We hire out concrete repair machines and need a tracked hydrodemolition robot, which removes damaged concrete with a high-pressure water jet.
Our customers' crews hold the lance by hand today, which limits both the pressure and the length of a shift.

1. Thirty robots a year. The first go straight out on hire, so wear parts must be changeable on site with hand tools.
2. It works with our pump sets: at most 2,800 bar or 200 L/min, not both at once, hose end M30 x 2, with a 24 V stop circuit. Design for a jet reaction of 2,500 N.
3. On floors it cuts a strip at least 1.3 m wide in one pass. The jet travels at 0.35 m/s or more and tilts at least 15° either way across that strip, to get behind the reinforcement.
4. It cuts walls from 0.25 m to 1.5 m above the floor, both alongside the robot and straight ahead of it.
5. Spray and flying stones are held in around the jet.
6. The operator works outside the danger area. Stopping the robot also stops the water pump.
7. Site supply is 380 V, 50 Hz, three-phase, through a 32 A five-pin IEC 60309 connector. The drive motor is 7.5 kW at most.
8. Mass is 1,500 kg at most. It drives itself and climbs a 20 % ramp.
9. For transport it fits within 3.8 m long, 2.05 m wide and 2.7 m high; tall parts may come off. Site headroom is 3.5 m.
10. It works outdoors in water, cement slurry and grit.
11. The maker is a steel fabrication shop with a small machine shop. It makes no moulds or casting patterns, and its mill can't face a 300 mm plate in one clamping.

# The design

## What the jet does to the machine

At 2,800 bar water leaves at about 748 m/s. With 200 L/min, or 3.33 kg/s, the reaction is 3.33 × 748 = 2,490 N. The pump never gives both at once, so 2,500 N is a safe load. It pushes the lance away from the work.

Tipping is worst on a wall alongside. With the carriage 2.24 m up, the highest it can reach there with the hose boom off, and the lance leaned 18° inward, the jet gives 2,500 × 2.36 = 5.9 kNm about the far track. A 1,500 kg robot on tracks 940 mm apart resists with 14.7 kN × 0.47 m = 6.9 kNm. Sliding needs a friction coefficient of only 0.17.

## One beam for floor and wall

The jet sweeps along a straight beam under a hood, and the beam turns toward each surface. An excavator-type arm could carry the beam too. With about 290 kg at 2 m its root joint would hold 5.7 kNm of weight alone. A mast at the front of the deck keeps that mass about 0.6 m ahead of the mast's middle, or 1.7 kNm. The power unit stands behind the mast as counterweight.

## A mast that doesn't twist or sink

Four 80 × 80 × 5 posts stand at 640 × 390 mm centres. On one 160 mm column, 0.2 mm of play each side would let the nozzle, 825 mm ahead, wander about 2 mm. Across 640 mm it wanders about 0.5 mm. Sixteen shimmed acetal pads guide the lift frame.

A 40 mm cylinder would lift enough, but leakage would slowly change the nozzle's stand-off. A Tr30 x 6 screw has a lead angle of about 4°, so it holds without power. The lifted parts weigh an estimated 430 kg, or 4.2 kN; the jack is rated 15 kN here. The weight exceeds the jet's push, so the screw stays in tension in floor work. The price is a screw that rises above the mast, inside a stainless pole.

## Turning the beam

A slewing drive rolls the beam upright for walls alongside. The jet at the beam's end, with the lance leaned inward, asks up to 2,500 × 0.79 = 2.0 kNm, and the weight adds about 0.4. The drive gives 3.0 kNm, and its worm holds.

For walls ahead the whole head pitches on two 35 mm pins. Weight asks about 290 × 9.81 × 0.4 = 1.1 kNm and the jet 2,500 × 0.405 = 1.0 kNm. The 50/28 cylinder acts on a lever of 140 mm at both ends of travel. At 160 bar it gives 4.4 kNm pushing and 3.0 kNm pulling.

## A rail that is its own track

The rail is a 100 × 100 × 5 square tube set on its corner, so four V rollers hold the carriage in every direction but one. With the jet 615 mm beyond the last rib it bends about 0.3 mm. A solid 60 mm round bar would bend 1.5 mm, weigh about 39 kg against 26, and need a second bar to stop rotation.

The lance stands 195 mm ahead of the rail, which twists the carriage with 490 Nm. The rollers therefore run on double-row tapered bearings.

Upright, with the lance leaned 30°, the drive must move 540 N of weight, 1,250 N of jet and about 130 N of braking: 1.9 kN. The 50 cm³ motor gives 3 kN through a 60 mm pinion. Its spring brake and holding valve keep the carriage up when power fails.

## A lance that leans and rocks

A small cylinder leans the head 30° each way. A crank of 5 mm throw on a 60 mm arm rocks the lance ±4.8°, which moves the nozzle ±47 mm, so each pass cuts a band and not a slot. The reaction runs through the rocking axis and doesn't load the crank. With an estimated 0.5 kg m² about the rocking axis, 300 strokes a minute take 0.5 × (0.083 × 31.4)² / 2 = 1.7 Nm at the crank; the drive is rated 6 Nm.

The coupling between the two lance tubes bears on the holder and takes the thrust. The clamp only stops the lance turning or dropping. The head's frame is 6061 aluminium, to keep the reversing mass near 55 kg.

## Tracks and oil

Turning on the spot needs more pull than the ramp. With friction of 0.7 and an estimated 1,710 kg, oil and hoses included, each track needs about 4.4 kN; 1,400 Nm on a 183 mm sprocket radius gives 7.6 kN. The ramp needs 3.3 kN from both.

Driving down the ramp, the robot could tip over its front idlers. Behind the mast's middle, tracks and deck weigh about 740 kg at 0.86 m, and power unit and housing 245 kg at 1.15 m. Oil, hoses and cables add about 80 kg at 0.5 m. The head's 290 kg hang 0.6 m in front, and the other 355 kg stand over the middle. The centre of mass is then at (740 × 0.86 + 245 × 1.15 + 80 × 0.5 − 290 × 0.6) / 1,710 = 0.46 m, which is 0.36 m behind the idlers' axle. With the lift up it is about 0.9 m high, so a 20 % ramp moves it only 0.18 m forward.

A 16 cm³ pump at 1,450 rpm gives 23 L/min, or 6.2 kW at 160 bar. At a gear pump's usual efficiency of about 0.9 that takes 6.9 kW from the 7.5 kW motor. Sweep and rocking together use about 10 L/min. Electric drives on every axis would put at least three motors and their power connectors in the spray.

## Thirty a year from a fabrication shop

Frames are laser-cut plate and sawn tube, welded and painted: S355 where the loads are high, S235 in the deck and pedestal. The hood and the mast's covers are 304 sheet, because slurry strips paint there. The housing is TIG-welded from 1.5 mm aluminium sheet and weighs about 28 kg; steel would add 53 kg to a robot that is too heavy already. Only seats, bores and screw holes that locate something are machined after welding. The two slewing-drive seats are faced in halves, with the clamping screws moved between. Pins, studs and hubs are turned. Tracks, travel drives, jack, slewing drive, cylinders, valves, the 2,965 bar lance parts and, but for the valve driver board, the electrics are bought.

## Hoses that follow the head

One wrapped bundle climbs beside the mast, crosses its top and hangs from a boom to the carriage. From the boom on it is 2,250 mm long; the lowest position of the upright carriage needs an estimated 2,140. Only 110 mm is to spare, so the length must be tried on the first robot before release. The stop switches' leads pass through the cross beam and the hollow slewing drive. The water hose hangs from the pole, and a clamp behind the deck takes its drag.

## Building and servicing

Chassis and tracks come first, then pedestal, mast and lift frame, mast head and jack, pitch cradle, rail, carriage, lance head and hood. The power unit follows, and the housing drops over it last. Twelve screws hold the rack, but the hood and carriage must leave the rail before it or a roller comes off. Skirts, slot lips and pads are screwed on too. The lance cradle's back and cheeks are reamed together and must be replaced as a set.

## Verdicts

- Pump set: met, with a 2.9 mm nozzle for 200 L/min and a smaller one to be fitted for 2,800 bar. The water coupling takes the M30 x 2 hose end, and the cabinet has a 24 V socket for the stop circuit. The lance is rated 2,965 bar, only 6 % above the pump, so the buyer has still to confirm that the pump set's relief valve opens below that.
- Strip width: met, 1,500 mm against 1,300. Speed: met by the drive's rating, 400 mm/s against 350.
- Tilt: met, 17° at the ends of a 1.3 m strip, where 15° is asked, and 30° near the middle. At the full 1.5 m only 9° outward is left, or the jet would leave the skirts.
- Walls alongside: met, 0.18 to 1.68 m, which covers 0.25 to 1.5 m.
- Walls ahead: missed. The jet meets them squarely only from 1.46 to 1.69 m, or to 2.06 m with the boom unbolted. Lower areas must be cut alongside. To start at 0.25 m the jet would have to come 1.21 m lower, but the pitch pins, 405 mm below it, would then be under the floor, so it takes a new head as well as a longer lift in front of the tracks, and adds weight. Question to the buyer: is that wanted, or may the robot turn alongside for everything below 1.46 m?
- Spray and stones: to be tested.
- Remote work and stops: to be tested. The robot has a radio receiver, bought as a pair with its hand transmitter, and a safety relay that also stops the pump. The transmitter has two joysticks, and its stop button opens both of the receiver's stop contacts.
- Supply and motor power: met, 7.5 kW, the most allowed, and about 16 A at 380 V through the five-pin 32 A inlet.
- Mass: missed, at an estimated 1,710 kg: 1,630 kg dry with the housing of aluminium, 44 kg for 50 L of oil, and about 36 kg of hoses and cables. 210 kg must still come off: about 65 kg by making the 100 kg floor plate of aluminium too, a third as heavy as steel, and 65 kg from the track frames and mast plates, which weigh about 195 kg. Where the other 80 kg can come off has still to be found. The floor is welded to the steel deck and carries the power unit and the earth stud, so a screwed joint, its stiffness and its earthing have to be worked out, and so has how thin the other plates can go. Tipping allows the first 130 kg: with them off, the centre of mass would still lie about 0.3 m behind the front idlers' axle, and the sum for tipping sideways already counts on only 1,500 kg.
- Ramp: enough pull, and it doesn't tip forward; grip to be tested.
- Transport: met, about 3.4 m long over the hose loop, 1.82 m wide, and 2.38 m high with the pole off and the lift down, within 3.8 × 2.05 × 2.7 m.
- Headroom: met, 3.12 m of 3.5 m.
- Wear parts by hand tools: met for nozzle, skirts and slot lips, with 10 and 41 mm spanners and a 4 mm hexagon key. To be tested for pads, and for rack and rollers, where the hood has to be lifted off first.
- Slurry and grit: to be tested. The rollers run on painted tube, so paint will wear off there and the rail will need care; how its running faces are kept from rusting has to be settled before release. Wet cement eats bare aluminium: chips in the housing's paint must be touched up, and the lance head's unpainted frame must be hosed down after every shift.

Two more limits remain. The hood can face upward, but the mast's pole stands higher than the ceiling it would cut, so it reaches only soffits that end ahead of the mast. If the lean cylinder stalls against an obstacle under full jet, the front lean bearing sees about 8.6 kN, above its usual static rating of 7.8 kN. It needs a stronger bearing, or a lower port relief on the lean cylinder if that still leaves enough force to lean; which of the two has yet to be worked out.

The model below has neither the lighter floor, track frames and mast plates nor a lower reach ahead. It can't be released until the mass is down, the buyer has answered on the walls ahead and the relief valve, and the hose length, the rail's rust protection and the lean bearing are settled.

design.py (build123d, millimetres) builds the pieces and their assembly, and ends with product, the parts list, where each made piece names the folder of its shop programs. Part 1 of 6:

FILE: design.py
"""Tracked hydrodemolition robot: a water lance sweeps along a rail under a splash hood, on a four-post mast."""
import math

from build123d import *


SIDES = (1, -1)
RIGHT, LEFT, BACK, FRONT, UP, DOWN = (Vector(v) for v in ((1, 0, 0), (-1, 0, 0), (0, 1, 0), (0, -1, 0), (0, 0, 1), (0, 0, -1)))
CUT = Mode.SUBTRACT
PITCH = {3: 0.5, 4: 0.7, 5: 0.8, 6: 1, 8: 1.25, 10: 1.5, 12: 1.75, 16: 2}
CLEAR = {3: 3.4, 4: 4.5, 5: 5.5, 6: 6.6, 8: 9, 10: 11, 12: 13.5, 16: 17.5}
HEXAGON = {5: (8, 3.5, 4.7), 6: (10, 4, 5.2), 8: (13, 5.3, 6.8), 10: (16, 6.4, 8.4), 12: (18, 7.5, 10.8), 16: (24, 10, 14.8)}  # flats, head, nut
SOCKET = {3: (5.5, 2.5), 4: (7, 3), 5: (8.5, 4), 6: (10, 5), 8: (13, 6), 10: (16, 8), 12: (18, 10), 16: (24, 14)}  # head, key
KEYWAY = {5: 2.3, 8: 3.3, 10: 3.3}  # DIN 6885, depth in the hub
GRIP, BUSH_GRIP, KEY_PLAY = 0.015, 0.045, 0.04  # interference of a bearing's ring and of a bush; play of a key
SINK = {8: 17.92, 10: 22.4, 16: 33.6}  # heads of ISO 10642
NYLOC = {5: 6.2, 6: 7, 8: 9.2, 10: 11.4, 12: 14.4}  # heights of ISO 7040
GROMMET_LIP = 2
SHIM_T = 1  # shims are chosen at assembly, from none to twice this
DOWEL_D, DOWEL_L, DOWEL_PLAY, DOWEL_HOLE_L = 5, 20, 0.03, 13  # ISO 2338, tight in one piece and free in the other


def corners(a, b):
    return [(i * a, j * b) for i in SIDES for j in SIDES]


def circle_of(diameter, angles):
    return [(diameter / 2 * math.cos(math.radians(a)), diameter / 2 * math.sin(math.radians(a))) for a in angles]


# Tracks
TRACK_X, TRACK_W, TRACK_R, BELT_T, LUG_H = 470, 250, 172, 24, 22
LINK, LINKS, SPROCKET_TEETH = 72, 55, 16
IDLER_Y, WHEEL_Z = 100, TRACK_R + BELT_T + LUG_H
WHEELBASE = (LINKS - SPROCKET_TEETH) * LINK / 2
GIRDER_IN, GIRDER_T, GIRDER_TOP, GIRDER_LOW, GIRDER_END = 160, 10, 72, -138, 1190  # from the idler's axle
GIRDER_NOSE, GIRDER_LID_Y, GIRDER_LID_T, INNER_T, SLOT_H, SLOT_END, YOKE_PLAY = -40, 240, 8, 15, 31, 110, 1
BULKHEAD_Y, BULKHEAD_T, BULKHEAD_LOW, GREASE_Y, GREASE_D = 540, 15, -45, 495, 60
ROLLER_D, ROLLER_YS = 120, (260, 555, 850, 1145)
ROLLER_DZ = ROLLER_D / 2 - TRACK_R
DRIVE_PILOT, DRIVE_EAR, DRIVE_BOLTS = 140, 115, circle_of(170, range(30, 390, 60))
SPROCKET_T, SPROCKET_BOLTS = 30, circle_of(188, range(30, 390, 60))

# Chassis: tubes are (width, height, wall)
AXLE_TUBE, AXLE_YS, AXLE_Z = (120, 120, 6), (500, 1100), 220
GUSSET_W, GUSSET_L, GUSSET_T, GUSSET_DZ = 200, 235, 8, 42
LEG_TUBE, RUNNER_X = (80, 80, 5), 190
DECK_TUBE, DECK_W, DECK_Z, DECK_FRONT, DECK_REAR = (50, 80, 4), 1390, 690, -270, 1885
DECK_CROSS_YS = (345, 850, 1355, DECK_REAR - DECK_TUBE[0] / 2)
DECK_LOW, DECK_L, DECK_MID = DECK_Z - DECK_TUBE[1], DECK_REAR - DECK_FRONT, (DECK_FRONT + DECK_REAR) / 2
LEG_LOW, LEG_TOP = AXLE_Z + AXLE_TUBE[1] / 2, DECK_LOW - LEG_TUBE[1]
FLOOR_T, FLOOR_FRONT = 6, 320
CRUSH_D, CRUSH_HOLE = 18, 18.25
FLOOR_Z = DECK_Z + FLOOR_T

# Pedestal and mast
PEDESTAL_W, PEDESTAL_D, PEDESTAL_H, CHANNEL_W, CHANNEL_T, PEDESTAL_RIB_T = 770, 540, 120, 50, 6, 8
FOOT_BOLT_XS, FOOT_BOLT_Y = (-285, -95, 95, 285), 245
BASE_BOLTS_LONG, BASE_BOLTS_SHORT = corners(285, 255) + corners(355, 255), corners(370, 60)
BUFFERS, BUFFER_D, BUFFER_H, BUFFER_STUD = corners(355, 108), 40, 40, 10
TOP_BUFFER_H, BUFFER_SEAT = 30, 60
BASE_Z, BASE_T, BASE_WINDOW = DECK_Z + PEDESTAL_H, 12, (440, 280)
POST_TUBE, POST_X, POST_Y, POST_TOP = (80, 80, 5), 320, 195, 2201
POST_LOW, POSTS, PLUG_T, PLUG_PLAY = BASE_Z + BASE_T, corners(POST_X, POST_Y), 20, 0.3
HEAD_PLATE, HEAD_TUBE, HEAD_RIB_X = (756, 496, 12), (80, 120, 3), 120
CAP_W, CAP_D, CAP_H, CAP_T, CAP_GAP = 770, 510, 160, 2, 0.4
CAP_Z = POST_TOP + HEAD_PLATE[2] + CAP_T
JACK_PILOT, JACK_H, JACK_FOOT_T, JACK_BOLTS = 100, 160, 16, [(x, y) for x in (50, -50) for y in (-55, 105)]
JACK_WORM_Y, JACK_WORM_Z, JACK_PAD_X, JACK_END_X, JACK_RATIO, JACK_LEAD = 45, 90, 125, -80, 6, 6
SCREW_TOP, SCREW_FOOT_T, SCREW_NECK, SCREW_BOLTS = 2510, 16, 65, circle_of(75, range(45, 405, 90))
GUIDE_H, GUIDE_PLAY, GUIDE_LEAD, GUIDE_TAP = 12, 1, 1, 20  # a plastic guide on the screw's end keeps its thread off the pole
BOOT_D, BOOT_BORE, BOOT_SPIGOT = 58, 54, 10
POLE_D, POLE_WALL, POLE_TOP, POLE_FOOT_D, POLE_FOOT_T, POLE_BOLTS = 42, 3.5, 3000, 90, 12, circle_of(68, range(45, 405, 90))
POLE_BORE, POLE_SOCKET, POLE_PILOT, POLE_PILOT_H = POLE_D - 2 * POLE_WALL, 6, 50, 4
POLE_CAP_D, POLE_CAP_H, POLE_CAP_ROOF = 54, 120, 25
HANGER_W, HANGER_T, HANGER_LOW = 90, 10, 1870
HANGER_Y = -POST_Y - HEAD_TUBE[0] / 2
BOOM_Z, BOOM_D, BOOM_WALL, BOOM_RUN, BOOM_R, BOOM_ANGLE, BOOM_TIP, BOOM_FOOT_T = 1915, 40, 3, 180, 450, 30, 75, 8
CLAMP_L, CLAMP_W, CLAMP_H, CLAMP_BOLT_X, CLAMP_COVER_T = 85, 30, 60, 30, 8  # DIN 3015-2, size 5
CLAMP_BOLTS = [(side * CLAMP_BOLT_X, 0) for side in SIDES]
CLAMP_Y, CLAMP_BLOCK, CLAMP_BLOCK_H, CLAMP_PLATE_W, CLAMP_PLATE_T, BUNDLE_D = -226, 40, 26, 45, 12, 42
ANCHOR_X = -135  # the clamp behind the deck that takes the drag of the water hose
LOOM_D, CLIP_T, CLIP_W, CLIP_TAB_T, CLIP_SCREW, FERRULE_L = 34, 3, 20, 2, 32, 30  # the thinner bundles, their clips DIN 3016, and the stiff end of a hose
HOUSE_CLIPS, CAP_CLIP = [(490, 1280), (490, 1560)], (130, -145)  # where the lift motor's hoses are clipped
LIMIT_X, LIMIT_TAB, LIMIT_TOP_Z = -150, (40, 200, 8), 2195
LIMIT_SLOT, LIMIT_SLOT_Z = (40, 12.5), 167  # each lift switch is set in this slot, and clamped between two nuts
SENSOR_PITCH, SENSOR_NOSE, SENSOR_GAP = 1, 26, 2  # the switches reach 4, and their threads set the gap
ENCODER_D, ENCODER_H, ENCODER_SEAT, ENCODER_PLUG = 76, 24, 19.5, (0, -50, 12)
ENCODER_SCREWS, ENCODER_TAP, ENCODER_RECESS, MAGNET_D, MAGNET_OUT = circle_of(61, (90, 210, 330)), 12, 36, 10, 9

# Lift frame
LIFT_WORK, LIFT_OVERRUN = (-160, 440), 6  # the controller's travel, and how far beyond it the frame meets its buffers
LIFT_RANGE = (LIFT_WORK[0] - LIFT_OVERRUN, LIFT_WORK[1] + LIFT_OVERRUN)
SLEEVE_TUBE, SLEEVE_LOW, SLEEVE_H = (120, 120, 5), 1145, 450
PAD_W, PAD_H, PAD_T, PAD_LEAD, PAD_DZ, PAD_SCREW_OFF, PAD_SCREW_DZ = 70, 80, 13.8, 3, 175, 18, 22
MEMBER_TUBE, MEMBER_Y, LOWER_Z, UPPER_Z = (60, 120, 3), 170, 1217, 1530
ARM_TUBE, OUTRIGGER_YS, SIDE_TUBE_X, SIDE_TUBE_FRONT, SIDE_TUBE_REAR, TUBE_CAP_T = (80, 120, 4), (-145, 65), 785, -470, 105, 3
SLEEVE_Z, FRAME_X = SLEEVE_LOW + SLEEVE_H / 2, POST_X + SLEEVE_TUBE[0] / 2
SIDE_TUBE_IN, FRAME_LOW = SIDE_TUBE_X - ARM_TUBE[0] / 2, LOWER_Z - ARM_TUBE[1] / 2
SADDLE_FOOT, SADDLE_TOP, SADDLE_LOW, SADDLE_Z, SADDLE_T, SADDLE_TOP_T = 500, 250, 1250, 1375, 8, 15
COVER_W, COVER_FRONT, COVER_REAR, COVER_T, COVER_BAR, COVER_BAR_DZ = 230, 160, 7, 2, 16, 80  # from the post's middle
COVER_BAR_Y = (SLEEVE_TUBE[0] + COVER_BAR) / 2
STRIKER_L = FRAME_LOW + LIFT_RANGE[0] - POST_LOW - BUFFER_H
HEAD_LOW_Z, TOP_BUFFERS = POST_TOP - HEAD_TUBE[1], corners(HEAD_RIB_X, MEMBER_Y)
BUFFER_SEAT_T = HEAD_LOW_Z - TOP_BUFFER_H - UPPER_Z - MEMBER_TUBE[1] // 2 - LIFT_RANGE[1]
# A cross member reaches its lift switch halfway between the end of the working travel and the buffers
LIMIT_ZS = (FRAME_LOW + LIFT_WORK[0] - LIFT_OVERRUN / 2, UPPER_Z + MEMBER_TUBE[1] / 2 + LIFT_WORK[1] + LIFT_OVERRUN / 2)

# Pitch cradle
PIVOT_Y, PIVOT_D, PITCH_RANGE = -420, 35, (0, 90)
BOSS_D, BUSH_D, BUSH_L, BUSH_FLANGE_T, PIVOT_SHIM_T, PIVOT_PLAY = 60, 44, 45, 5, 2, 0.5
PIVOT_HEAD_D, PIVOT_HEAD_T, PIVOT_BOLTS = 80, 10, circle_of(60, (90, 210, 330))
SWING_T, SWING_X = 15, SIDE_TUBE_IN - BUSH_FLANGE_T - PIVOT_SHIM_T - PIVOT_PLAY
SWING_OUTLINE = [(-50, 60), (-50, -237), (120, -237), (175, -60), (90, 60)]
ROLL_Z, CROSS_BEAM_Y, CROSS_TUBE = 1055, -355, (80, 120, 6)
RAM_STROKE, RAM_CAP, RAM_BASE_Y, RAM_PIN_D, RAM_EYE_W, LUG_T, LUG_R = 280, 40, 215, 25, 30, 15, 32
RAM_LEVER, RAM_BARREL_L = RAM_STROKE / 2, RAM_CAP + RAM_STROKE + 57  # the cylinder's own ends are the stops of the pitch
RAM_Z, RAM_ROD_Y, LUG_X = LOWER_Z - RAM_LEVER, PIVOT_Y + RAM_LEVER, RAM_EYE_W / 2 + 0.5
SLEW_PLATE_D, SLEW_PLATE_T, SLEW_BOLTS = 300, 15, circle_of(250, (45, 75, 105, 135, 225, 255, 285, 315))
SLEW_PILOT, SLEW_PILOT_H, PILOT_PLAY, LEAD_IN = 130, 4, 0.1, 0.5
SLEW_Y = CROSS_BEAM_Y - CROSS_TUBE[0] / 2 - SLEW_PLATE_T
WAY_D, WAY_X, WAY_Y, RIB_WAY_D = 20, 230, 90, 14  # for the leads of the stop switches
SLEW_H, SLEW_RATIO, SLEW_WORM, SLEW_WORM_H, SLEW_PAD_X = 90, 61, 160, 31, 205

# Rail and hood
FLANGE_D, FLANGE_T, FLANGE_PILOT, FLANGE_BOLTS = 370, 18, 120, circle_of(320, (45, 90, 135, 225, 270, 315))
FLANGE_Y = SLEW_Y - SLEW_H
RAIL_TUBE, RAIL_Y, HOOD_IN = (100, 100, 5), -630, 1780
ARM_SHIM_D, ARM_SHIM_T = 90, 2  # the welded hood goes over the rail with this room at each end
RAIL_L = HOOD_IN - 2 * ARM_SHIM_T
RAIL_APEX = RAIL_TUBE[0] / math.sqrt(2)
RAIL_CORNER = RAIL_APEX - 2 * RAIL_TUBE[2] * (math.sqrt(2) - 1)
RIB_XS, RIB_T, RIB_H, RIB_TOE = (-130, -60, 60, 130), 10, 190, 42
RAIL_BOLTS = circle_of(56, range(0, 360, 90))
MODULE, PINION_TEETH, BACKLASH, RACK_W, RACK_H, RACK_L = 3, 20, 0.3, 30, 20, 1760  # the rack's height counts from the rail's corner
RACK_BAR, RACK_SEAT_D, RACK_SEAT_L, RACK_SCREW_TEETH = 30, 11, 13.5, 16  # its screws lie under the roots of every sixteenth tooth
PINION_R = MODULE * PINION_TEETH / 2
RACK_PITCH_Y = RAIL_Y - RAIL_CORNER - RACK_H + MODULE
PINION_Y = RACK_PITCH_Y - PINION_R
ARM_T, ARM_TOP_R, ARM_ANKLE = 8, 50, (-250, -470)
HOOD_Y, HOOD_Z, HOOD_T, HOOD_SLOT, HOOD_H, HOOD_KNEE, HOOD_RAKE = -810, 372, 3, 116, 206, (-144, 158), 17
HOOD_SCREW_XS, END_SCREW_YS = [195 * k for k in range(-4, 5)], (-150, 0, 150)
SKIRT_T, SKIRT_DROP, STRIP_W, STRIP_T = 6, 232, 45, 3
LIP_T, LIP_W, LIP_OUT, LIP_SCREW, LIP_STRIP_W, LIP_STRIP_T = 4, 111, 63, 28, 25, 6  # the lips meet over the slot, and the lance parts them
STOP_X, STOP_T, STOP_PLAY, STOP_RING, STOP_TAB, STOP_TAB_Y, SENSOR_DZ, SENSOR_IN = 750, 15, 1, 18, (56, 36, 5), -60, -172, 40

# Carriage: x from its middle
STROKE, CARRIAGE_X = 1500, -280
PLATE_W, PLATE_T, PLATE_REAR, PLATE_LOW, PLATE_TOP, PLATE_R = 240, 25, -720, 735, 1190, 8
PLATE_FRONT = PLATE_REAR - PLATE_T
V_ROLLERS, V_ROLLER_D, V_ROLLER_W = corners(75, 100), 90, 50
V_BEARING, V_SHOULDER, V_LIP, V_GROOVE, V_WASHER = (25, 52, 37), 33, 45, (55, 2.15), (13, 35, 5)  # tapered rollers take the tilt of a load on one flank; groove DIN 472
STUD_D, STUD_L, STUD_OFFSET = 50, RAIL_Y - PLATE_REAR, 1.5  # turning a stud about its spigot sets its roller on the rail
STUD_SEAT_D, STUD_SEAT_L, STUD_SPIGOT_D, STUD_SPIGOT_L = 28, 8, 27.95, 7
BLOCK_W, BLOCK_FRONT, BLOCK_TOP, BLOCK_H, BLOCK_LIP = 136, -797, 1098, 96, 28
BLOCK_BOLTS, BLOCK_ROOM_D, BLOCK_ROOM_H = [(x, z) for x in (54, -54) for z in (1015, 1048)], 72, 61
SHELF_W, SHELF_LOW, BLOCK_WELL_D = 74, BLOCK_H - ENCODER_H, ENCODER_D + 2  # the traverse encoder hangs under the pinion, in a well of the block
PINION_W, PINION_HUB_D, PINION_HUB_H = 32, 40, 11
SAE_PILOT, SAE_BOLT, ORBIT_FLANGE_T, ORBIT_SHAFT, ORBIT_NECK, ORBIT_NOSE = 82.55, 53.2, 13, 25, 16, 56  # SAE A flange
ORBIT_L, ORBIT_PORT_Y, ORBIT_PORT_Z, BRAKE_Z, BRAKE_L = 136, -44, 54, 116, 44  # the traverse motor has a brake in place of its end cover
HOLDING_VALVE, HOLDING_BOLTS, HOLDING_TAP = (62, 30, 52), [(x, ORBIT_PORT_Z + z) for x, z in corners(20, 16)], 13  # on that motor's ports
MINI_PILOT, MINI_BOLT, MINI_FLANGE_T, MINI_SHAFT, MINI_NOSE = 63, 40, 10, 16, 32  # two-bolt flange of a small orbital motor

# Lance head: heights from the floor, x from the carriage's middle
LEAN_Z, LEAN_RANGE, LEAN_STROKE, LEAN_RAM_Z = 800, (-30, 30), 100, 1060
LEAN_LEVER = round(LEAN_STROKE / 2 / math.sin(math.radians(LEAN_RANGE[1])))  # the cylinder's own ends are the stops of the lean
LEAN_BEARING, HUB_D, HUB_L, HUB_REAR, HUB_FLANGE_D, HUB_FLANGE_T = (25, 52, 15), 70, 85, -676, 110, 10
HUB_BOLTS, SHAFT_BOLTS, SHAFT_FLANGE_D, SHAFT_FLANGE_T = circle_of(90, range(45, 405, 90)), circle_of(52, range(45, 405, 90)), 70, 13
BACK_Y, BACK_T, HEAD_LOW, HEAD_TOP = -778, 15, 738, 892
LEAN_PIN_D, LEAN_PIN_L, LEAN_WASHER_T = 16, 16, 3
LEAN_EYE_Y = BACK_Y + LEAN_WASHER_T + LEAN_PIN_L / 2
CHEEK_X, CHEEK_T, CHEEK_Y, CHEEK_BOLT_ZS = 48.5, 15, BACK_Y - BACK_T, (752, 878)
CHEEK_DOWEL_ZS, CRANK_DOWEL, WHIP_HOLE_D, WHIP_HOLE_AT = (770, 862), 40, 14, (-10, 102)
LANCE_Y, ROCK_Z, ROCK_ARM, THROW, TRUNNION_SEAT = -825, 770, 60, 5, 22
CRANK_Y, CRANK_Z, CRANK_R = -915, ROCK_Z + ROCK_ARM, 62
HOLDER_W, HOLDER_D, HOLDER_LOW, HOLDER_TOP, HOLDER_PLAY = 90, 40, 725, 850, 0.1
JAW_W, JAW_T, JAW_H, JAW_GAP, JAW_SCREW_X = 70, 25, 30, 1, 22  # the lance's clamp
JAW_Z = HOLDER_LOW + (JAW_H + JAW_GAP) / 2
CRANK_BEARING, CRANK_CASE_D, CRANK_CASE_L, CRANK_D, CRANK_FLANGE_T, ECCENTRIC_T, ECCENTRIC_BOLT = (30, 62, 23.8), 100, 40, 57, 12, 14, 22.5
ECCENTRIC_PILOT, ECCENTRIC_PILOT_H = 30, 3
LINK_BEARING, LINK_X, LINK_R, LINK_T, LINK_LIP_D, SPACER_D, LINK_POST_D = (10, 26, 8), -85, 20, 12, 22, 15, 28
LINK_L = math.hypot(LANCE_Y - CRANK_Y, THROW)
GUARD_D, GUARD_T, GUARD_X, GUARD_POSTS = 150, 3, -108, circle_of(104, (75, 180, 285))
RIM_W, RIM_T, RIM_START, RIM_ARC, RIM_TAIL = 40, 2, 85, 230, 8
JUNCTION_YS, JUNCTION_H = (-880, -840), 30
LANCE_D, LANCE_BORE, LANCE_PITCH = 25.4, 11.1, 25.4 / 14  # high-pressure tube 1 x 0.438 inch, thread 1-14 UNS
CONE_TIP, CONE_ANGLE, SEAT_ANGLE, SEAT_DEPTH, GLAND_FLATS, UNION_L, WEEP_D = 14.3, 59, 60, 32, 41, 75, 3  # its cone-and-thread joints
PORT_D, PORT_PITCH, PORT_L, PORT_TOP = 30, 2, 20, 32  # for the water hose
LANCE_LOW, LANCE_BEND_Z, LANCE_R, LANCE_ANGLE, LANCE_TIP = 235, 935, 120, 60, 80
LANCE_RUN, EXTENSION_L = LANCE_BEND_Z - HOLDER_LOW + SEAT_DEPTH, HOLDER_LOW - UNION_L + SEAT_DEPTH - LANCE_LOW
JET_MARGIN = 40  # the jet stays so far inside the hem of the end skirts
ROLL_MARGIN, WALL_LIFT = 25, 70  # the skirts pass so far over the floor as the beam rolls; up to this lift the pitched head passes under the boom
WATER_BAR, JET_D, REACTION = 2800, 2.9, 2500  # the pump set gives 2,800 bar or 200 L/min; the reaction, in newtons, is that of both at once

# Housing and what it covers
HOUSE_W, HOUSE_FRONT, HOUSE_L, HOUSE_TOP, HOUSE_R, HOUSE_T, HOUSE_FOOT, HOUSE_EAVE = 1300, 360, 1485, 1650, 60, 1.5, 40, 100
HOUSE_H, HOUSE_Y = HOUSE_TOP - FLOOR_Z, HOUSE_FRONT + HOUSE_L / 2
HOUSE_SCREW_X, HOUSE_SCREW_YS = 672, [HOUSE_Y + 435 * k for k in (-1.5, -0.5, 0.5, 1.5)]
ARCH_X, ARCH_W, ARCH_H, ARCH_R = 440, 220, 170, 60
DOOR_FRONT, DOOR_REAR, DOOR_LOW, DOOR_TOP, DOOR_GAP, LOCK_Y, LOCK_Z, HINGE_ZS = 1050, 1720, 790, 1480, 2, 1110, 995, (900, 1370)
HATCH_Y, HATCH_Z, HATCH, HATCH_LAP, CLINCH_D = 710, 1110, (580, 740), 26, 8.7  # in the left wall, for the filler, filter, drain and pump
ROOF_RIB, ROOF_RIB_Y = (30, 30, 2), 250
VENT, VENT_PITCH, VENT_GRID = (84, 11), (88, 14), (4, 29)  # the air's inlet and outlet, each 0.1 m2 open
REAR_STOPS, BUTTON_HOLE = [(side * 560, 885) for side in SIDES], 22.3  # a stop button at each rear corner
RECEIVER_AT, RECEIVER_BOLT, RECEIVER_HOLE = (-520, 500), 55, 16
MOTOR_X, MOTOR_FOOT_YS, MOTOR_FOOT_X, MOTOR_AXIS_H, MOTOR_NOSE = -350, (1120, 1298), 108, 132, 89  # IEC 132M
MOUNT_X, MOUNT_H, BEARER, BELL_L, BELL_BOLTS = 190, 30, (440, 50, 12), 150, circle_of(265, range(45, 405, 90))
MOTOR_FLANGE_T, MOTOR_FLANGE_HOLE, BELL_FLANGE_T, BELL_WASHER = 16, 14.5, 14, (13, 24, 2.5)  # IEC 60072-1 flange FF265, with plain holes
MOTOR_Z, MOTOR_Y = FLOOR_Z + MOUNT_H + BEARER[2] + MOTOR_AXIS_H, MOTOR_FOOT_YS[0] - MOTOR_NOSE
TANK_AT, TANK_L, TANK_W, TANK_H, TANK_T, TANK_LIFT, TANK_FOOT, TANK_LID_T = (-330, 570), 480, 320, 470, 3, 40, 55, 10
TANK_BOLTS, TANK_BOSS_D, TANK_PORT_D, FILTER_X, FILTER_BOLT, FILLER_X, LEVEL_AT = corners(TANK_L / 2 + 40, 120), 50, 25, 130, 58, -130, (0, 80)
SUCTION_Z, DRAIN_Z = 100, TANK_LIFT + TANK_T + TANK_PORT_D / 2  # the drain is level with the tank's floor
TANK_RIM, TANK_RIM_W, GASKET_T, GASKET_SQUEEZE = (530, 370, 8), 35, 2, 0.35
LID_BOLTS = [(127 * i, 87 * j) for i in range(-2, 3) for j in range(-2, 3) if 2 in (abs(i), abs(j))]
VALVE_AT, STAND_L, STAND_W, STAND_H, STAND_T, STAND_FOOT = (350, 1080), 480, 150, 130, 4, 45
STAND_BOLTS, VALVE_BOLTS, VALVE_XS, VALVE_H = corners(200, 102), corners(222, 35), [46 * (k - 3.5) for k in range(8)], 110
COOLER_AT, COOLER, COOLER_BOLTS, COOLER_SEAL = (-390, 1780), (380, 110, 430), corners(208, 30), 12
COOLER_GAP = HOUSE_FRONT + HOUSE_L - HOUSE_T - COOLER_AT[1] - COOLER[1] / 2
CABINET_AT, CABINET, CABINET_BOLTS = (250, 1510), (600, 250, 800), [(x, y) for x in (320, -320) for y in (40, 210)]
PANEL, PANEL_Y, PANEL_Z, PANEL_BOLTS = (550, 560, 3), 17, 490, corners(255, 260)
DIN_ZS, DIN_L, DIN_SCREW = (180, 20), 480, 225
EARTH_PLATE, EARTH_DOOR, EARTH_FLOOR = (-200, -100), (-200, -220), (80, 1430)
BOARD, BOARD_Z, BOARD_HOLES, BOARD_LIFT = (240, 100, 1.6), -170, [(x, y) for x in (-114, 0, 114) for y in (44, -44)], 10
BOARD_SOCKETS = {"supply": (-99, 33), "signals": (0, 33), "coils 1": (-55, -38), "coils 2": (55, -38)}
GLAND_XS, GLAND_Z, DOOR_SCREWS = [60 * (k - 3.5) for k in range(8)], 110, corners(285, 385)
GLANDS = {25: [(x, GLAND_Z) for x in GLAND_XS[:2] + GLAND_XS[3:]], 16: [(GLAND_XS[2], GLAND_Z)]}  # by thread
BUTTONS = {"Stop button": (200, 250), "Key switch": (-200, 250), "Main switch": (200, 60), "Pump socket": (-200, 60), "Start button": (-200, 155)}  # on the cabinet's door
DISPLAY_AT, DISPLAY_SCREWS, INLET_AT, INLET_SCREWS = (0, 230), corners(100, 65), (150, -220), corners(38, 38)


# ---------------------------------------------------------------- features

def facing(point, way):
    """A place whose z axis points that way."""
    return Location(Plane(origin=point, z_dir=way))


def slab(x, y, z, mode=Mode.ADD):
    """A block between two limits on each axis; one number is a width about zero."""
    spans = [(-s / 2, s / 2) if isinstance(s, (int, float)) else sorted(s) for s in (x, y, z)]
    with Locations(tuple(s[0] for s in spans)):
        Box(*(s[1] - s[0] for s in spans), align=Align.MIN, mode=mode)


def rounds(d, spots, way, length, mode=Mode.ADD):
    """Cylinders that start at the spots and run that way."""
    with Locations(*(facing(s, way) for s in spots)):
        Cylinder(d / 2, length, align=(Align.CENTER, Align.CENTER, Align.MIN), mode=mode)


def holes(d, spots, way, depth):
    rounds(d, spots, way, depth, CUT)


def blind_taps(m, spots, way, depth, run=3):
    """A blind thread, and the tap drill's run beyond it, in pitches."""
    holes(m, spots, way, depth)
    holes(round(m - PITCH[m] + 0.01, 1), spots, way, depth + run * PITCH[m])


def countersunk(m, spots, way, depth):
    holes(CLEAR[m], spots, way, depth)
    with Locations(*(facing(s, way) for s in spots)):
        Cone(SINK[m] / 2, m / 2, (SINK[m] - m) / 2, align=(Align.CENTER, Align.CENTER, Align.MIN), mode=CUT)


def dowel_holes(spots, way, depth=DOWEL_HOLE_L, tight=False):
    holes(DOWEL_D - GRIP if tight else DOWEL_D + DOWEL_PLAY, spots, way, depth)


def on_x(x, spots):
    return [(x, a, b) for a, b in spots]


def on_y(y, spots):
    return [(a, y, b) for a, b in spots]


def on_z(z, spots):
    return [(a, b, z) for a, b in spots]


def shifted(at, spots):
    return [(at[0] + a, at[1] + b) for a, b in spots]


MIDDLE = [(0, 0)]


def outline(points, plane=Plane.XY, radius=0):
    with BuildSketch(plane) as sketch:
        Polygon(*points, align=None)
        if radius:
            fillet(sketch.vertices(), radius)
    return sketch.sketch


def turned(profile, mode=Mode.ADD):
    """A profile of (diameter, z), revolved about z."""
    revolve(outline([(d / 2, z) for d, z in profile], Plane.XZ), Axis.Z, mode=mode)


def folded(points, thickness, radius, plane):
    """The section of a folded sheet, from the corners of its middle line and the inside radius of each bend."""
    radii = radius if isinstance(radius, tuple) else (radius,) * (len(points) - 2)
    with BuildSketch(plane) as sketch:
        with BuildLine():
            FilletPolyline(*points, radius=[r + thickness / 2 for r in radii])
        trace(line_width=thickness)
    return sketch.sketch


def tube_section(size, plane):
    width, height, wall = size
    with BuildSketch(plane) as sketch:
        RectangleRounded(width, height, 2 * wall)
        RectangleRounded(width - 2 * wall, height - 2 * wall, wall, mode=CUT)
    return sketch.sketch


def box_tube(size, length):
    """A hollow section along x, about the origin."""
    extrude(tube_section(size, Plane.YZ), amount=length / 2, both=True)


def plain_tube(size, length):
    with BuildPart() as part:
        box_tube(size, length)
    return part.part


def flat(length, width, thickness, radius=0):
    """A rectangular plate on z = 0."""
    extrude(outline([(length / 2, width / 2), (-length / 2, width / 2), (-length / 2, -width / 2), (length / 2, -width / 2)], radius=radius), amount=thickness)


def ring(bore, outside, length):
    with BuildPart() as part:
        turned([(bore, 0), (outside, 0), (outside, length), (bore, length)])
    return part.part


def sleeve(bore, outside, length, edge=0.3):
    """A turned tube with its outer edges broken."""
    with BuildPart() as part:
        turned([(bore, 0), (outside - 2 * edge, 0), (outside, edge), (outside, length - edge), (outside - 2 * edge, length), (bore, length)])
    return part.part


def bent_tube(d, bore, run, radius, angle, tip):
    """A tube that runs up z, bends toward -y, and runs on."""
    with BuildPart() as part:
        with BuildLine(Plane.YZ) as path:
            stem = Line((0, 0), (0, run))
            bow = JernArc(stem @ 1, stem % 1, radius, angle)
            PolarLine(bow @ 1, tip, 90 + angle)
        with BuildSketch():
            Circle(d / 2)
            Circle(bore / 2, mode=CUT)
        sweep(path=path.line)
    return part.part


def bent_end(run, radius, angle, tip):
    """The far end of such a tube, with z pointing out of it."""
    return Pos(0, -radius, run) * Rot(angle, 0, 0) * Pos(0, radius, tip)


# ---------------------------------------------------------------- standard parts

def shank(m, length):
    turned([(0, 0), (m, 0), (m, 0.6 - length), (m - 1.2, -length), (0, -length)])


def hexagon(flats, low, high, mode=Mode.ADD):
    with BuildSketch(Plane.XY.offset(low)) as sketch:
        RegularPolygon(flats / 2, 6, major_radius=False)
    extrude(sketch.sketch, amount=high - low, mode=mode)


def make_bolt(m, length):
    flats, head, _ = HEXAGON[m]
    with BuildPart() as part:
        hexagon(flats, 0, head)
        shank(m, length)
    return part.part


def make_cap_screw(m, length):
    head, key = SOCKET[m]
    with BuildPart() as part:
        turned([(0, 0), (head, 0), (head, 0.9 * m), (head - 0.2 * m, m), (0, m)])
        shank(m, length)
        hexagon(key, 0.45 * m, m, CUT)
    return part.part


def make_button_screw(m, length):
    head, high = {5: 9.5, 6: 10.5}[m], 0.55 * m
    with BuildPart() as part:
        turned([(0, 0), (head, 0), (head, 0.15 * high), (0.8 * head, 0.7 * high), (0.5 * head, high), (0, high)])
        shank(m, length)
        hexagon(m - 2, 0.3 * high, high, CUT)
    return part.part


def make_sunk_screw(m, length):
    with BuildPart() as part:
        turned([(0, 0), (SINK[m], 0), (m, (m - SINK[m]) / 2), (m, 0.8 - length), (m - 1.6, -length), (0, -length)])
        hexagon(round(0.62 * m), -0.35 * m, 0, CUT)
    return part.part


def make_set_screw(m, length):
    with BuildPart() as part:
        shank(m, length)
        hexagon(m / 2, -0.4 * length, 0, CUT)
    return part.part


def make_shoulder_screw(d, length, m, thread):
    """ISO 7379; the shoulder's end lies at z = 0."""
    with BuildPart() as part:
        turned([(0, 0), (d, 0), (d, length), (1.5 * d, length), (1.5 * d, length + 0.7 * d), (0, length + 0.7 * d)])
        shank(m, thread)
        hexagon(d / 2, length + 0.25 * d, length + 0.7 * d, CUT)
    return part.part


def make_nut(m, flats=None, height=None):
    with BuildPart() as part:
        hexagon(flats or HEXAGON[m][0], 0, height or HEXAGON[m][2])
        Hole(m / 2)
    return part.part


def make_nyloc(m):
    flats, _, high = HEXAGON[m]
    with BuildPart() as part:
        hexagon(flats, 0, high)
        turned([(0, high), (0.94 * flats, high), (0.8 * flats, NYLOC[m]), (0, NYLOC[m])])
        Hole(m / 2)
    return part.part


def make_clinch_nut():
    with BuildPart() as part:
        turned([(6, -0.9), (CLINCH_D, -0.9), (CLINCH_D, 0), (11, 0), (11, 4), (6, 4)])
    return part.part


def make_grommet(hole, wall, bore):
    """Its groove starts on z = 0."""
    with BuildPart() as part:
        turned([(bore, -GROMMET_LIP), (hole - 2, -GROMMET_LIP), (hole + 3, 0), (hole, 0), (hole, wall), (hole + 6, wall), (hole + 6, wall + GROMMET_LIP), (bore, wall + GROMMET_LIP)])
    return part.part


def make_bearing_inner(size):
    bore, outside, width = size
    return ring(bore, bore + 0.32 * (outside - bore), width)


def make_bearing_outer(size):
    bore, outside, width = size
    seam, rim = bore + 0.32 * (outside - bore) + 0.1, outside - 0.3 * (outside - bore)
    with BuildPart() as part:
        turned([(seam, 0.3), (rim, 0.3), (rim, 0), (outside, 0), (outside, width), (rim, width), (rim, width - 0.3), (seam, width - 0.3)])
    return part.part


def make_flanged_bush(bore, outside, length, flange, flange_t):
    with BuildPart() as part:
        turned([(bore, flange_t), (flange, flange_t), (flange, 0), (outside, 0), (outside, -length), (bore, -length)])
    return part.part


def make_circlip(bore, outside, thickness):
    with BuildPart() as part:
        turned([(bore, 0), (outside, 0), (outside, thickness), (bore, thickness)])
        slab((0, outside), 6, 10, CUT)
    return part.part


def make_sensor():
    """Inductive switch, M12 x 1; its face lies under z = 0."""
    with BuildPart() as part:
        turned([(0, -SENSOR_NOSE), (12, -SENSOR_NOSE), (12, 24), (9, 24), (9, 34), (0, 34)])
    return part.part


def make_dowel():
    with BuildPart() as part:
        turned([(0, 0), (DOWEL_D - 0.5, 0), (DOWEL_D, 0.8), (DOWEL_D, DOWEL_L - 0.8), (DOWEL_D - 0.5, DOWEL_L), (0, DOWEL_L)])
    return part.part


def make_encoder():
    """Sits on z = 0 over the magnet on a shaft's end; its M12 socket points toward -y."""
    with BuildPart() as part:
        turned([(ENCODER_RECESS, 0), (ENCODER_D, 0), (ENCODER_D, ENCODER_H - 2), (ENCODER_D - 4, ENCODER_H), (0, ENCODER_H), (0, MAGNET_OUT + 2), (ENCODER_RECESS, MAGNET_OUT + 2)])
        rounds(14, [ENCODER_PLUG], BACK, 16)
        holes(CLEAR[4], on_z(0, ENCODER_SCREWS), UP, ENCODER_H)
        holes(8, on_z(ENCODER_SEAT, ENCODER_SCREWS), UP, ENCODER_H)
    return part.part


# ---------------------------------------------------------------- tracks

def link_places(offset):
    """Places on the track's inner face, one for each link, with z pointing outward."""
    radius, places = SPROCKET_TEETH * LINK / (2 * math.pi), []
    half = WHEELBASE + math.pi * radius
    for k in range(LINKS):
        top, run = divmod((k + offset) * LINK, half)
        wheel, angle = WHEELBASE * (top != 1), 180 * top + math.degrees(min(run / radius, math.pi))
        places.append(Pos(0, wheel, 0) * Rot(angle, 0, 0) * Pos(0, max(run - math.pi * radius, 0), -TRACK_R) * Rot(180, 0, 0))
    return places


def make_track():
    with BuildPart() as part:
        with BuildSketch(Plane.YZ):
            with Locations((WHEELBASE / 2, 0)):
                SlotCenterToCenter(WHEELBASE, 2 * (TRACK_R + BELT_T))
                SlotCenterToCenter(WHEELBASE, 2 * TRACK_R, mode=CUT)
        extrude(amount=TRACK_W / 2, both=True)
        for side, offset in ((1, 0.5), (-1, 0)):  # staggered tread bars
            with Locations(*link_places(offset)):
                with Locations(Pos(side * (TRACK_W / 4 + 9), 0, BELT_T + LUG_H / 2 - 1) * Rot(90, 0, 0)):
                    Wedge(TRACK_W / 2 - 20, LUG_H + 2, 46, 4, 8, TRACK_W / 2 - 24, 38)
        with Locations(*link_places(0.5)):  # guide horns of the steel cores
            with Locations((33, 0, -11), (-33, 0, -11)):
                Box(22, 24, 26)
        with Locations(*link_places(0)):  # windows for the sprocket's teeth
            with Locations((0, 0, BELT_T / 2)):
                Box(SPROCKET_T + 4, 44, BELT_T + 8, mode=CUT)
    return part.part


def girder_side(tail, thickness):
    """A side plate of a track frame, with the idler's slot and the rollers' holes."""
    points = [(GIRDER_NOSE, SLOT_H / 2), (SLOT_END, SLOT_H / 2), (SLOT_END, -SLOT_H / 2), (GIRDER_NOSE, -SLOT_H / 2), (GIRDER_NOSE, -GIRDER_TOP),
              (SLOT_END, GIRDER_LOW), *tail, (GIRDER_NOSE, GIRDER_TOP)]
    extrude(outline(points, Plane.YZ, 5), amount=thickness)
    holes(CLEAR[16], [(0, y, ROLLER_DZ) for y in ROLLER_YS], RIGHT, thickness)


def make_outer_track_plate():
    with BuildPart() as part:
        girder_side([(GIRDER_END, GIRDER_LOW), (GIRDER_END, GIRDER_TOP)], GIRDER_T)
        holes(GREASE_D, [(0, GREASE_Y, 0)], RIGHT, GIRDER_T)  # for the grease gun that tensions the track
    return part.part


def make_inner_track_plate():
    with BuildPart() as part:
        girder_side([(GIRDER_END, GIRDER_LOW), (WHEELBASE, -DRIVE_EAR + 10), (WHEELBASE, DRIVE_EAR - 10), (GIRDER_END, GIRDER_TOP)], INNER_T)
        rounds(2 * DRIVE_EAR, [(0, WHEELBASE, 0)], RIGHT, INNER_T)
        holes(DRIVE_PILOT + 0.5, [(0, WHEELBASE, 0)], RIGHT, INNER_T)
        holes(CLEAR[12], on_x(0, shifted((WHEELBASE, 0), DRIVE_BOLTS)), RIGHT, INNER_T)
    return part.part


def make_track_lid():
    with BuildPart() as part:
        flat(GIRDER_IN + GIRDER_T, GIRDER_END - GIRDER_LID_Y, GIRDER_LID_T, 3)
    return part.part


def make_bulkhead():
    with BuildPart() as part:
        slab(GIRDER_IN, (0, BULKHEAD_T), (BULKHEAD_LOW, GIRDER_TOP))
        holes(CLEAR[16], [(0, 0, 0)], BACK, BULKHEAD_T)
    return part.part


def make_roller_axle():
    half = GIRDER_IN / 2
    with BuildPart() as part:
        turned([(0, -half), (60, -half), (60, -72.2), (40, -72.2), (40, 72.2), (60, 72.2), (60, half), (0, half)])
        for side in SIDES:
            holes(16, [(0, 0, side * half)], DOWN * side, 30)
    return part.part


def make_track_roller():
    with BuildPart() as part:
        turned([(40.1, -72), (ROLLER_D, -72), (ROLLER_D, -48), (64, -46), (64, 46), (ROLLER_D, 48), (ROLLER_D, 72), (40.1, 72)])
    return part.part


def make_idler():
    rim = 2 * TRACK_R
    with BuildPart() as part:
        turned([(40.1, -48), (90, -48), (90, -7), (rim - 40, -7), (rim - 30, -20), (rim, -20), (rim, 20), (rim - 30, 20), (rim - 40, 7), (90, 7), (90, 48), (40.1, 48)])
    return part.part


def make_idler_yoke():
    half = GIRDER_IN / 2 - YOKE_PLAY
    with BuildPart() as part:
        rounds(40, [(-50, 0, 0)], RIGHT, 100)
        for side in SIDES:
            slab((side * 48.2, side * half), (-35, 35), 50)
            slab((side * 58, side * half), (35, 195), 40)
            slab((side * half, side * (half + GIRDER_T)), 70, SLOT_H - YOKE_PLAY)
        slab(2 * half, (190, 215), 80)
    return part.part


def make_adjuster():
    """Recoil spring round its grease cylinder; z = 0 bears on the bulkhead."""
    length = BULKHEAD_Y - 215
    coils = [(d, 25 + 28 * k + dz) for k in range(10) for d, dz in ((60, 0), (96, 5), (96, 15), (60, 20))]
    with BuildPart() as part:
        turned([(0, 0), (96, 0), (96, 15), (60, 15), *coils, (60, length - 15), (80, length - 15), (80, length), (0, length)])
        holes(16, [(0, 0, 0)], UP, 30)
    return part.part


def make_travel_motor():
    """The fixed half of a travel drive; z points outboard from the track's middle."""
    face = -GIRDER_IN / 2
    with BuildPart() as part:
        turned([(0, -200), (110, -200), (130, -170), (130, face - 12), (DRIVE_PILOT, face - 12), (DRIVE_PILOT, face), (200, face), (200, face + 20), (100, face + 20),
                (100, 40), (120, 40), (120, 60), (0, 60)])
        holes(12, on_z(face, DRIVE_BOLTS), UP, 20)
    return part.part


def make_travel_hub():
    with BuildPart() as part:
        turned([(100.1, -59.8), (160, -59.8), (160, -35), (215, -35), (215, -SPROCKET_T / 2), (160, -SPROCKET_T / 2), (160, 95), (145, 105), (0, 105), (0, 60.2),
                (120.4, 60.2), (120.4, 39.8), (100.1, 39.8)])
        holes(12, on_z(-SPROCKET_T / 2, SPROCKET_BOLTS), DOWN, 20)
    return part.part


def make_sprocket():
    with BuildPart() as part:
        with BuildSketch():
            Circle(TRACK_R)
            with PolarLocations(TRACK_R + 8, SPROCKET_TEETH):
                Trapezoid(34, 22, 68, rotation=-90)
            Circle(160.2 / 2, mode=CUT)
        extrude(amount=SPROCKET_T / 2, both=True)
        holes(2 * TRACK_R - 50, [(0, 0, 0)], UP, SPROCKET_T)
        holes(CLEAR[12], on_z(0, SPROCKET_BOLTS), DOWN, SPROCKET_T)
    return part.part


# ---------------------------------------------------------------- chassis

def make_axle_tube():
    return plain_tube(AXLE_TUBE, 2 * (TRACK_X - GIRDER_IN / 2 - INNER_T))


def make_drive_gusset():
    """Stiffens the travel drive's plate against the rear axle tube; its corner lies at the origin."""
    with BuildPart() as part:
        extrude(outline([(0, 0), (0, GUSSET_L), (-20, GUSSET_L), (-GUSSET_W, 20), (-GUSSET_W, 0)]), amount=GUSSET_T / 2, both=True)
    return part.part


def make_leg():
    return plain_tube(LEG_TUBE, LEG_TOP - LEG_LOW)


def make_runner():
    return plain_tube(LEG_TUBE, DECK_L - 2 * DECK_TUBE[2])


def make_deck_rail():
    with BuildPart() as part:
        box_tube(DECK_TUBE, DECK_L - 2 * DECK_TUBE[0])
        holes(12, [(y - DECK_MID, 0, DECK_TUBE[1] / 2) for y in HOUSE_SCREW_YS], DOWN, DECK_TUBE[2])  # room for the housing's screws
    return part.part


def make_deck_cross_tube():
    return plain_tube(DECK_TUBE, DECK_W - 2 * DECK_TUBE[0])


def mast_tube(length):
    with BuildPart() as part:
        box_tube(DECK_TUBE, length)
        holes(CRUSH_HOLE, [(x, 0, DECK_TUBE[1] / 2) for x in FOOT_BOLT_XS], DOWN, DECK_TUBE[1])
    return part.part


def make_crush_tube():
    """Takes the pull of a foot bolt through the deck's tube."""
    return ring(CLEAR[10], CRUSH_D, DECK_TUBE[1])


def make_deck_front_tube():
    return mast_tube(DECK_W - 2 * TUBE_CAP_T)


def make_deck_mast_tube():
    return mast_tube(DECK_W - 2 * DECK_TUBE[0])


def make_deck_rear_tube():
    with BuildPart() as part:
        box_tube(DECK_TUBE, DECK_W - 2 * TUBE_CAP_T)
        holes(12, on_y(DECK_TUBE[0] / 2, shifted((ANCHOR_X, 0), CLAMP_BOLTS)), FRONT, DECK_TUBE[2])  # room for the hose clamp's screws
    return part.part


def end_cap(size):
    with BuildPart() as part:
        flat(size[0] - 2, size[1] - 2, TUBE_CAP_T, 2 * size[2] - 1)
    return part.part


def make_deck_cap():
    return end_cap(DECK_TUBE)


def make_runner_cap():
    return end_cap(LEG_TUBE)


HOUSE_SCREWS = [(side * HOUSE_SCREW_X, y) for side in SIDES for y in HOUSE_SCREW_YS]
MOUNTS = [(MOTOR_X + side * MOUNT_X, y) for y in MOTOR_FOOT_YS for side in SIDES]
UNIT_BOLTS = {"Tank": shifted(TANK_AT, TANK_BOLTS), "Stand": shifted(VALVE_AT, STAND_BOLTS), "Cooler": shifted(COOLER_AT, COOLER_BOLTS), "Cabinet": shifted(CABINET_AT, CABINET_BOLTS)}
FLOOR_HOLE, FLOOR_HOLE_D = (40, 1270), 110  # for the track hoses

def make_floor():
    """Its origin lies under the mast's middle."""
    with BuildPart() as part:
        extrude(outline([(DECK_W / 2, FLOOR_FRONT), (DECK_W / 2, DECK_REAR), (-DECK_W / 2, DECK_REAR), (-DECK_W / 2, FLOOR_FRONT)], radius=10), amount=FLOOR_T)
        holes(6, on_z(0, HOUSE_SCREWS + [s for spots in UNIT_BOLTS.values() for s in spots]), UP, FLOOR_T)
        holes(CLEAR[10], on_z(0, MOUNTS), UP, FLOOR_T)
        holes(CLEAR[6], on_z(0, [EARTH_FLOOR]), UP, FLOOR_T)
        holes(FLOOR_HOLE_D, on_z(0, [FLOOR_HOLE]), UP, FLOOR_T)
    return part.part


# ---------------------------------------------------------------- pedestal and mast

def channel(length):
    """A mitred channel along x with its back on y = 0 and its flanges toward -y."""
    with BuildSketch(Plane.XY.offset(-PEDESTAL_H / 2)) as plan:
        with Locations((0, -CHANNEL_W / 2)):
            Trapezoid(length, CHANNEL_W, 45)
    extrude(plan.sketch, amount=PEDESTAL_H)
    slab(length, (-CHANNEL_W, -CHANNEL_T), PEDESTAL_H - 2 * CHANNEL_T, CUT)


def make_pedestal_channel():
    back = PEDESTAL_D / 2 - CHANNEL_W
    with BuildPart() as part:
        channel(PEDESTAL_W)
        holes(CLEAR[10], [(x, back - FOOT_BOLT_Y, -PEDESTAL_H / 2) for x in FOOT_BOLT_XS], UP, CHANNEL_T)
        holes(CLEAR[10], [(x, back + y, PEDESTAL_H / 2) for x, y in BASE_BOLTS_LONG if y < 0], DOWN, CHANNEL_T)
    return part.part


def make_pedestal_end():
    back = PEDESTAL_W / 2 - CHANNEL_W
    with BuildPart() as part:
        channel(PEDESTAL_D)
        holes(CLEAR[10], [(y, back + x, PEDESTAL_H / 2) for x, y in BASE_BOLTS_SHORT if x < 0], DOWN, CHANNEL_T)
    return part.part


def make_pedestal_rib():
    with BuildPart() as part:
        slab(PEDESTAL_RIB_T, (0, CHANNEL_T + 2 - CHANNEL_W), PEDESTAL_H - 2 * CHANNEL_T - 0.5)
    return part.part


def make_mast_base():
    with BuildPart() as part:
        flat(PEDESTAL_W, PEDESTAL_D, BASE_T, 10)
        with BuildSketch():
            RectangleRounded(*BASE_WINDOW, 40)
        extrude(amount=BASE_T, mode=CUT)
        holes(CLEAR[10], on_z(0, BASE_BOLTS_LONG + BASE_BOLTS_SHORT), UP, BASE_T)
        holes(20, on_z(0, POSTS), UP, BASE_T)  # the posts' vents and drains
        holes(10, on_z(0, BUFFERS), UP, BASE_T)
    return part.part


def make_buffer(height):
    with BuildPart() as part:
        turned([(0, 0), (BUFFER_D, 0), (BUFFER_D, height - 3), (BUFFER_D - 6, height), (0, height)])
        shank(10, BUFFER_STUD)
    return part.part


def make_buffer_seat():
    with BuildPart() as part:
        flat(BUFFER_SEAT, BUFFER_SEAT, BUFFER_SEAT_T, 5)
        holes(10, [(0, 0, 0)], UP, BUFFER_SEAT_T)
    return part.part


def make_post():
    return plain_tube(POST_TUBE, POST_TOP - POST_LOW)


def make_post_plug():
    side = POST_TUBE[0] - 2 * POST_TUBE[2] - PLUG_PLAY
    with BuildPart() as part:
        flat(side, side, PLUG_T, POST_TUBE[2])
        holes(16, [(0, 0, 0)], UP, PLUG_T)
    return part.part


def make_head_plate():
    with BuildPart() as part:
        flat(*HEAD_PLATE, 10)
        holes(CLEAR[16], on_z(0, POSTS), UP, HEAD_PLATE[2])
        holes(JACK_PILOT + 0.5, on_z(0, MIDDLE), UP, HEAD_PLATE[2])
        holes(12, on_z(0, JACK_BOLTS), UP, HEAD_PLATE[2])
        holes(10, [(0, CLAMP_Y, 0)], UP, HEAD_PLATE[2])
    return part.part


def make_head_tube():
    return plain_tube(HEAD_TUBE, 2 * POST_X - POST_TUBE[0] - 2)


def make_head_rib():
    return plain_tube(HEAD_TUBE, 2 * POST_Y - HEAD_TUBE[0])


def make_head_end():
    return plain_tube(HEAD_TUBE, 2 * POST_Y - POST_TUBE[0] - 2)


def make_boom_hanger():
    """Its origin lies on the boom's axis, on the face that is welded to the head."""
    with BuildPart() as part:
        extrude(outline([(HANGER_W / 2, HANGER_LOW - BOOM_Z), (HANGER_W / 2, POST_TOP - BOOM_Z - 15), (-HANGER_W / 2, POST_TOP - BOOM_Z - 15), (-HANGER_W / 2, HANGER_LOW - BOOM_Z)], Plane.XZ, 10), amount=HANGER_T)
        holes(8, on_y(0, POLE_BOLTS), FRONT, HANGER_T)
    return part.part


def make_mast_cap():
    """A folded tray, open downward, its top on z = 0. Its corners are welded and dressed, but drawn with their gaps"""
    reach, half = 2 * CAP_T, CAP_T / 2
    with BuildPart() as part:
        for span, run, plane in ((CAP_W, CAP_D, Plane.XZ), (CAP_D, CAP_W, Plane.YZ)):
            wall = span / 2 - half
            extrude(folded([(-wall, -CAP_H), (-wall, -half), (wall, -half), (wall, -CAP_H)], CAP_T, CAP_T, plane), amount=run / 2 - reach, both=True)
        for side in SIDES:  # the walls run on to meet at the corners
            slab((side * (CAP_W / 2 - CAP_T), side * CAP_W / 2), CAP_D - reach - CAP_GAP, (-CAP_H, -reach - CAP_T))
            slab(CAP_W - reach - CAP_GAP, (side * (CAP_D / 2 - CAP_T), side * CAP_D / 2), (-CAP_H, -reach - CAP_T))
        holes(CLEAR[16], on_z(0, POSTS), DOWN, CAP_T)
        holes(JACK_PILOT + 2, on_z(0, MIDDLE), DOWN, CAP_T)
        holes(CLEAR[12], on_z(0, JACK_BOLTS), DOWN, CAP_T)
        holes(CLEAR[10], [(0, CLAMP_Y, 0)], DOWN, CAP_T)
        holes(CLEAR[6], on_y(CAP_D / 2, shifted((-CLIP_SCREW, 0), [CAP_CLIP])), FRONT, CAP_T)
    return part.part


def keyed_socket(d, key, top, depth):
    """A bore with a DIN 6885 keyway toward +x, running down from top."""
    holes(d, [(0, 0, top)], DOWN, depth)
    slab((0, d / 2 + KEYWAY[key]), key, (top - depth, top), CUT)


JACK_END = Location(Plane(origin=(JACK_END_X, JACK_WORM_Y, JACK_WORM_Z), x_dir=DOWN, z_dir=LEFT))
JACK_END_TAPS = [(JACK_END * Pos(*spot)).position for spot in ENCODER_SCREWS]
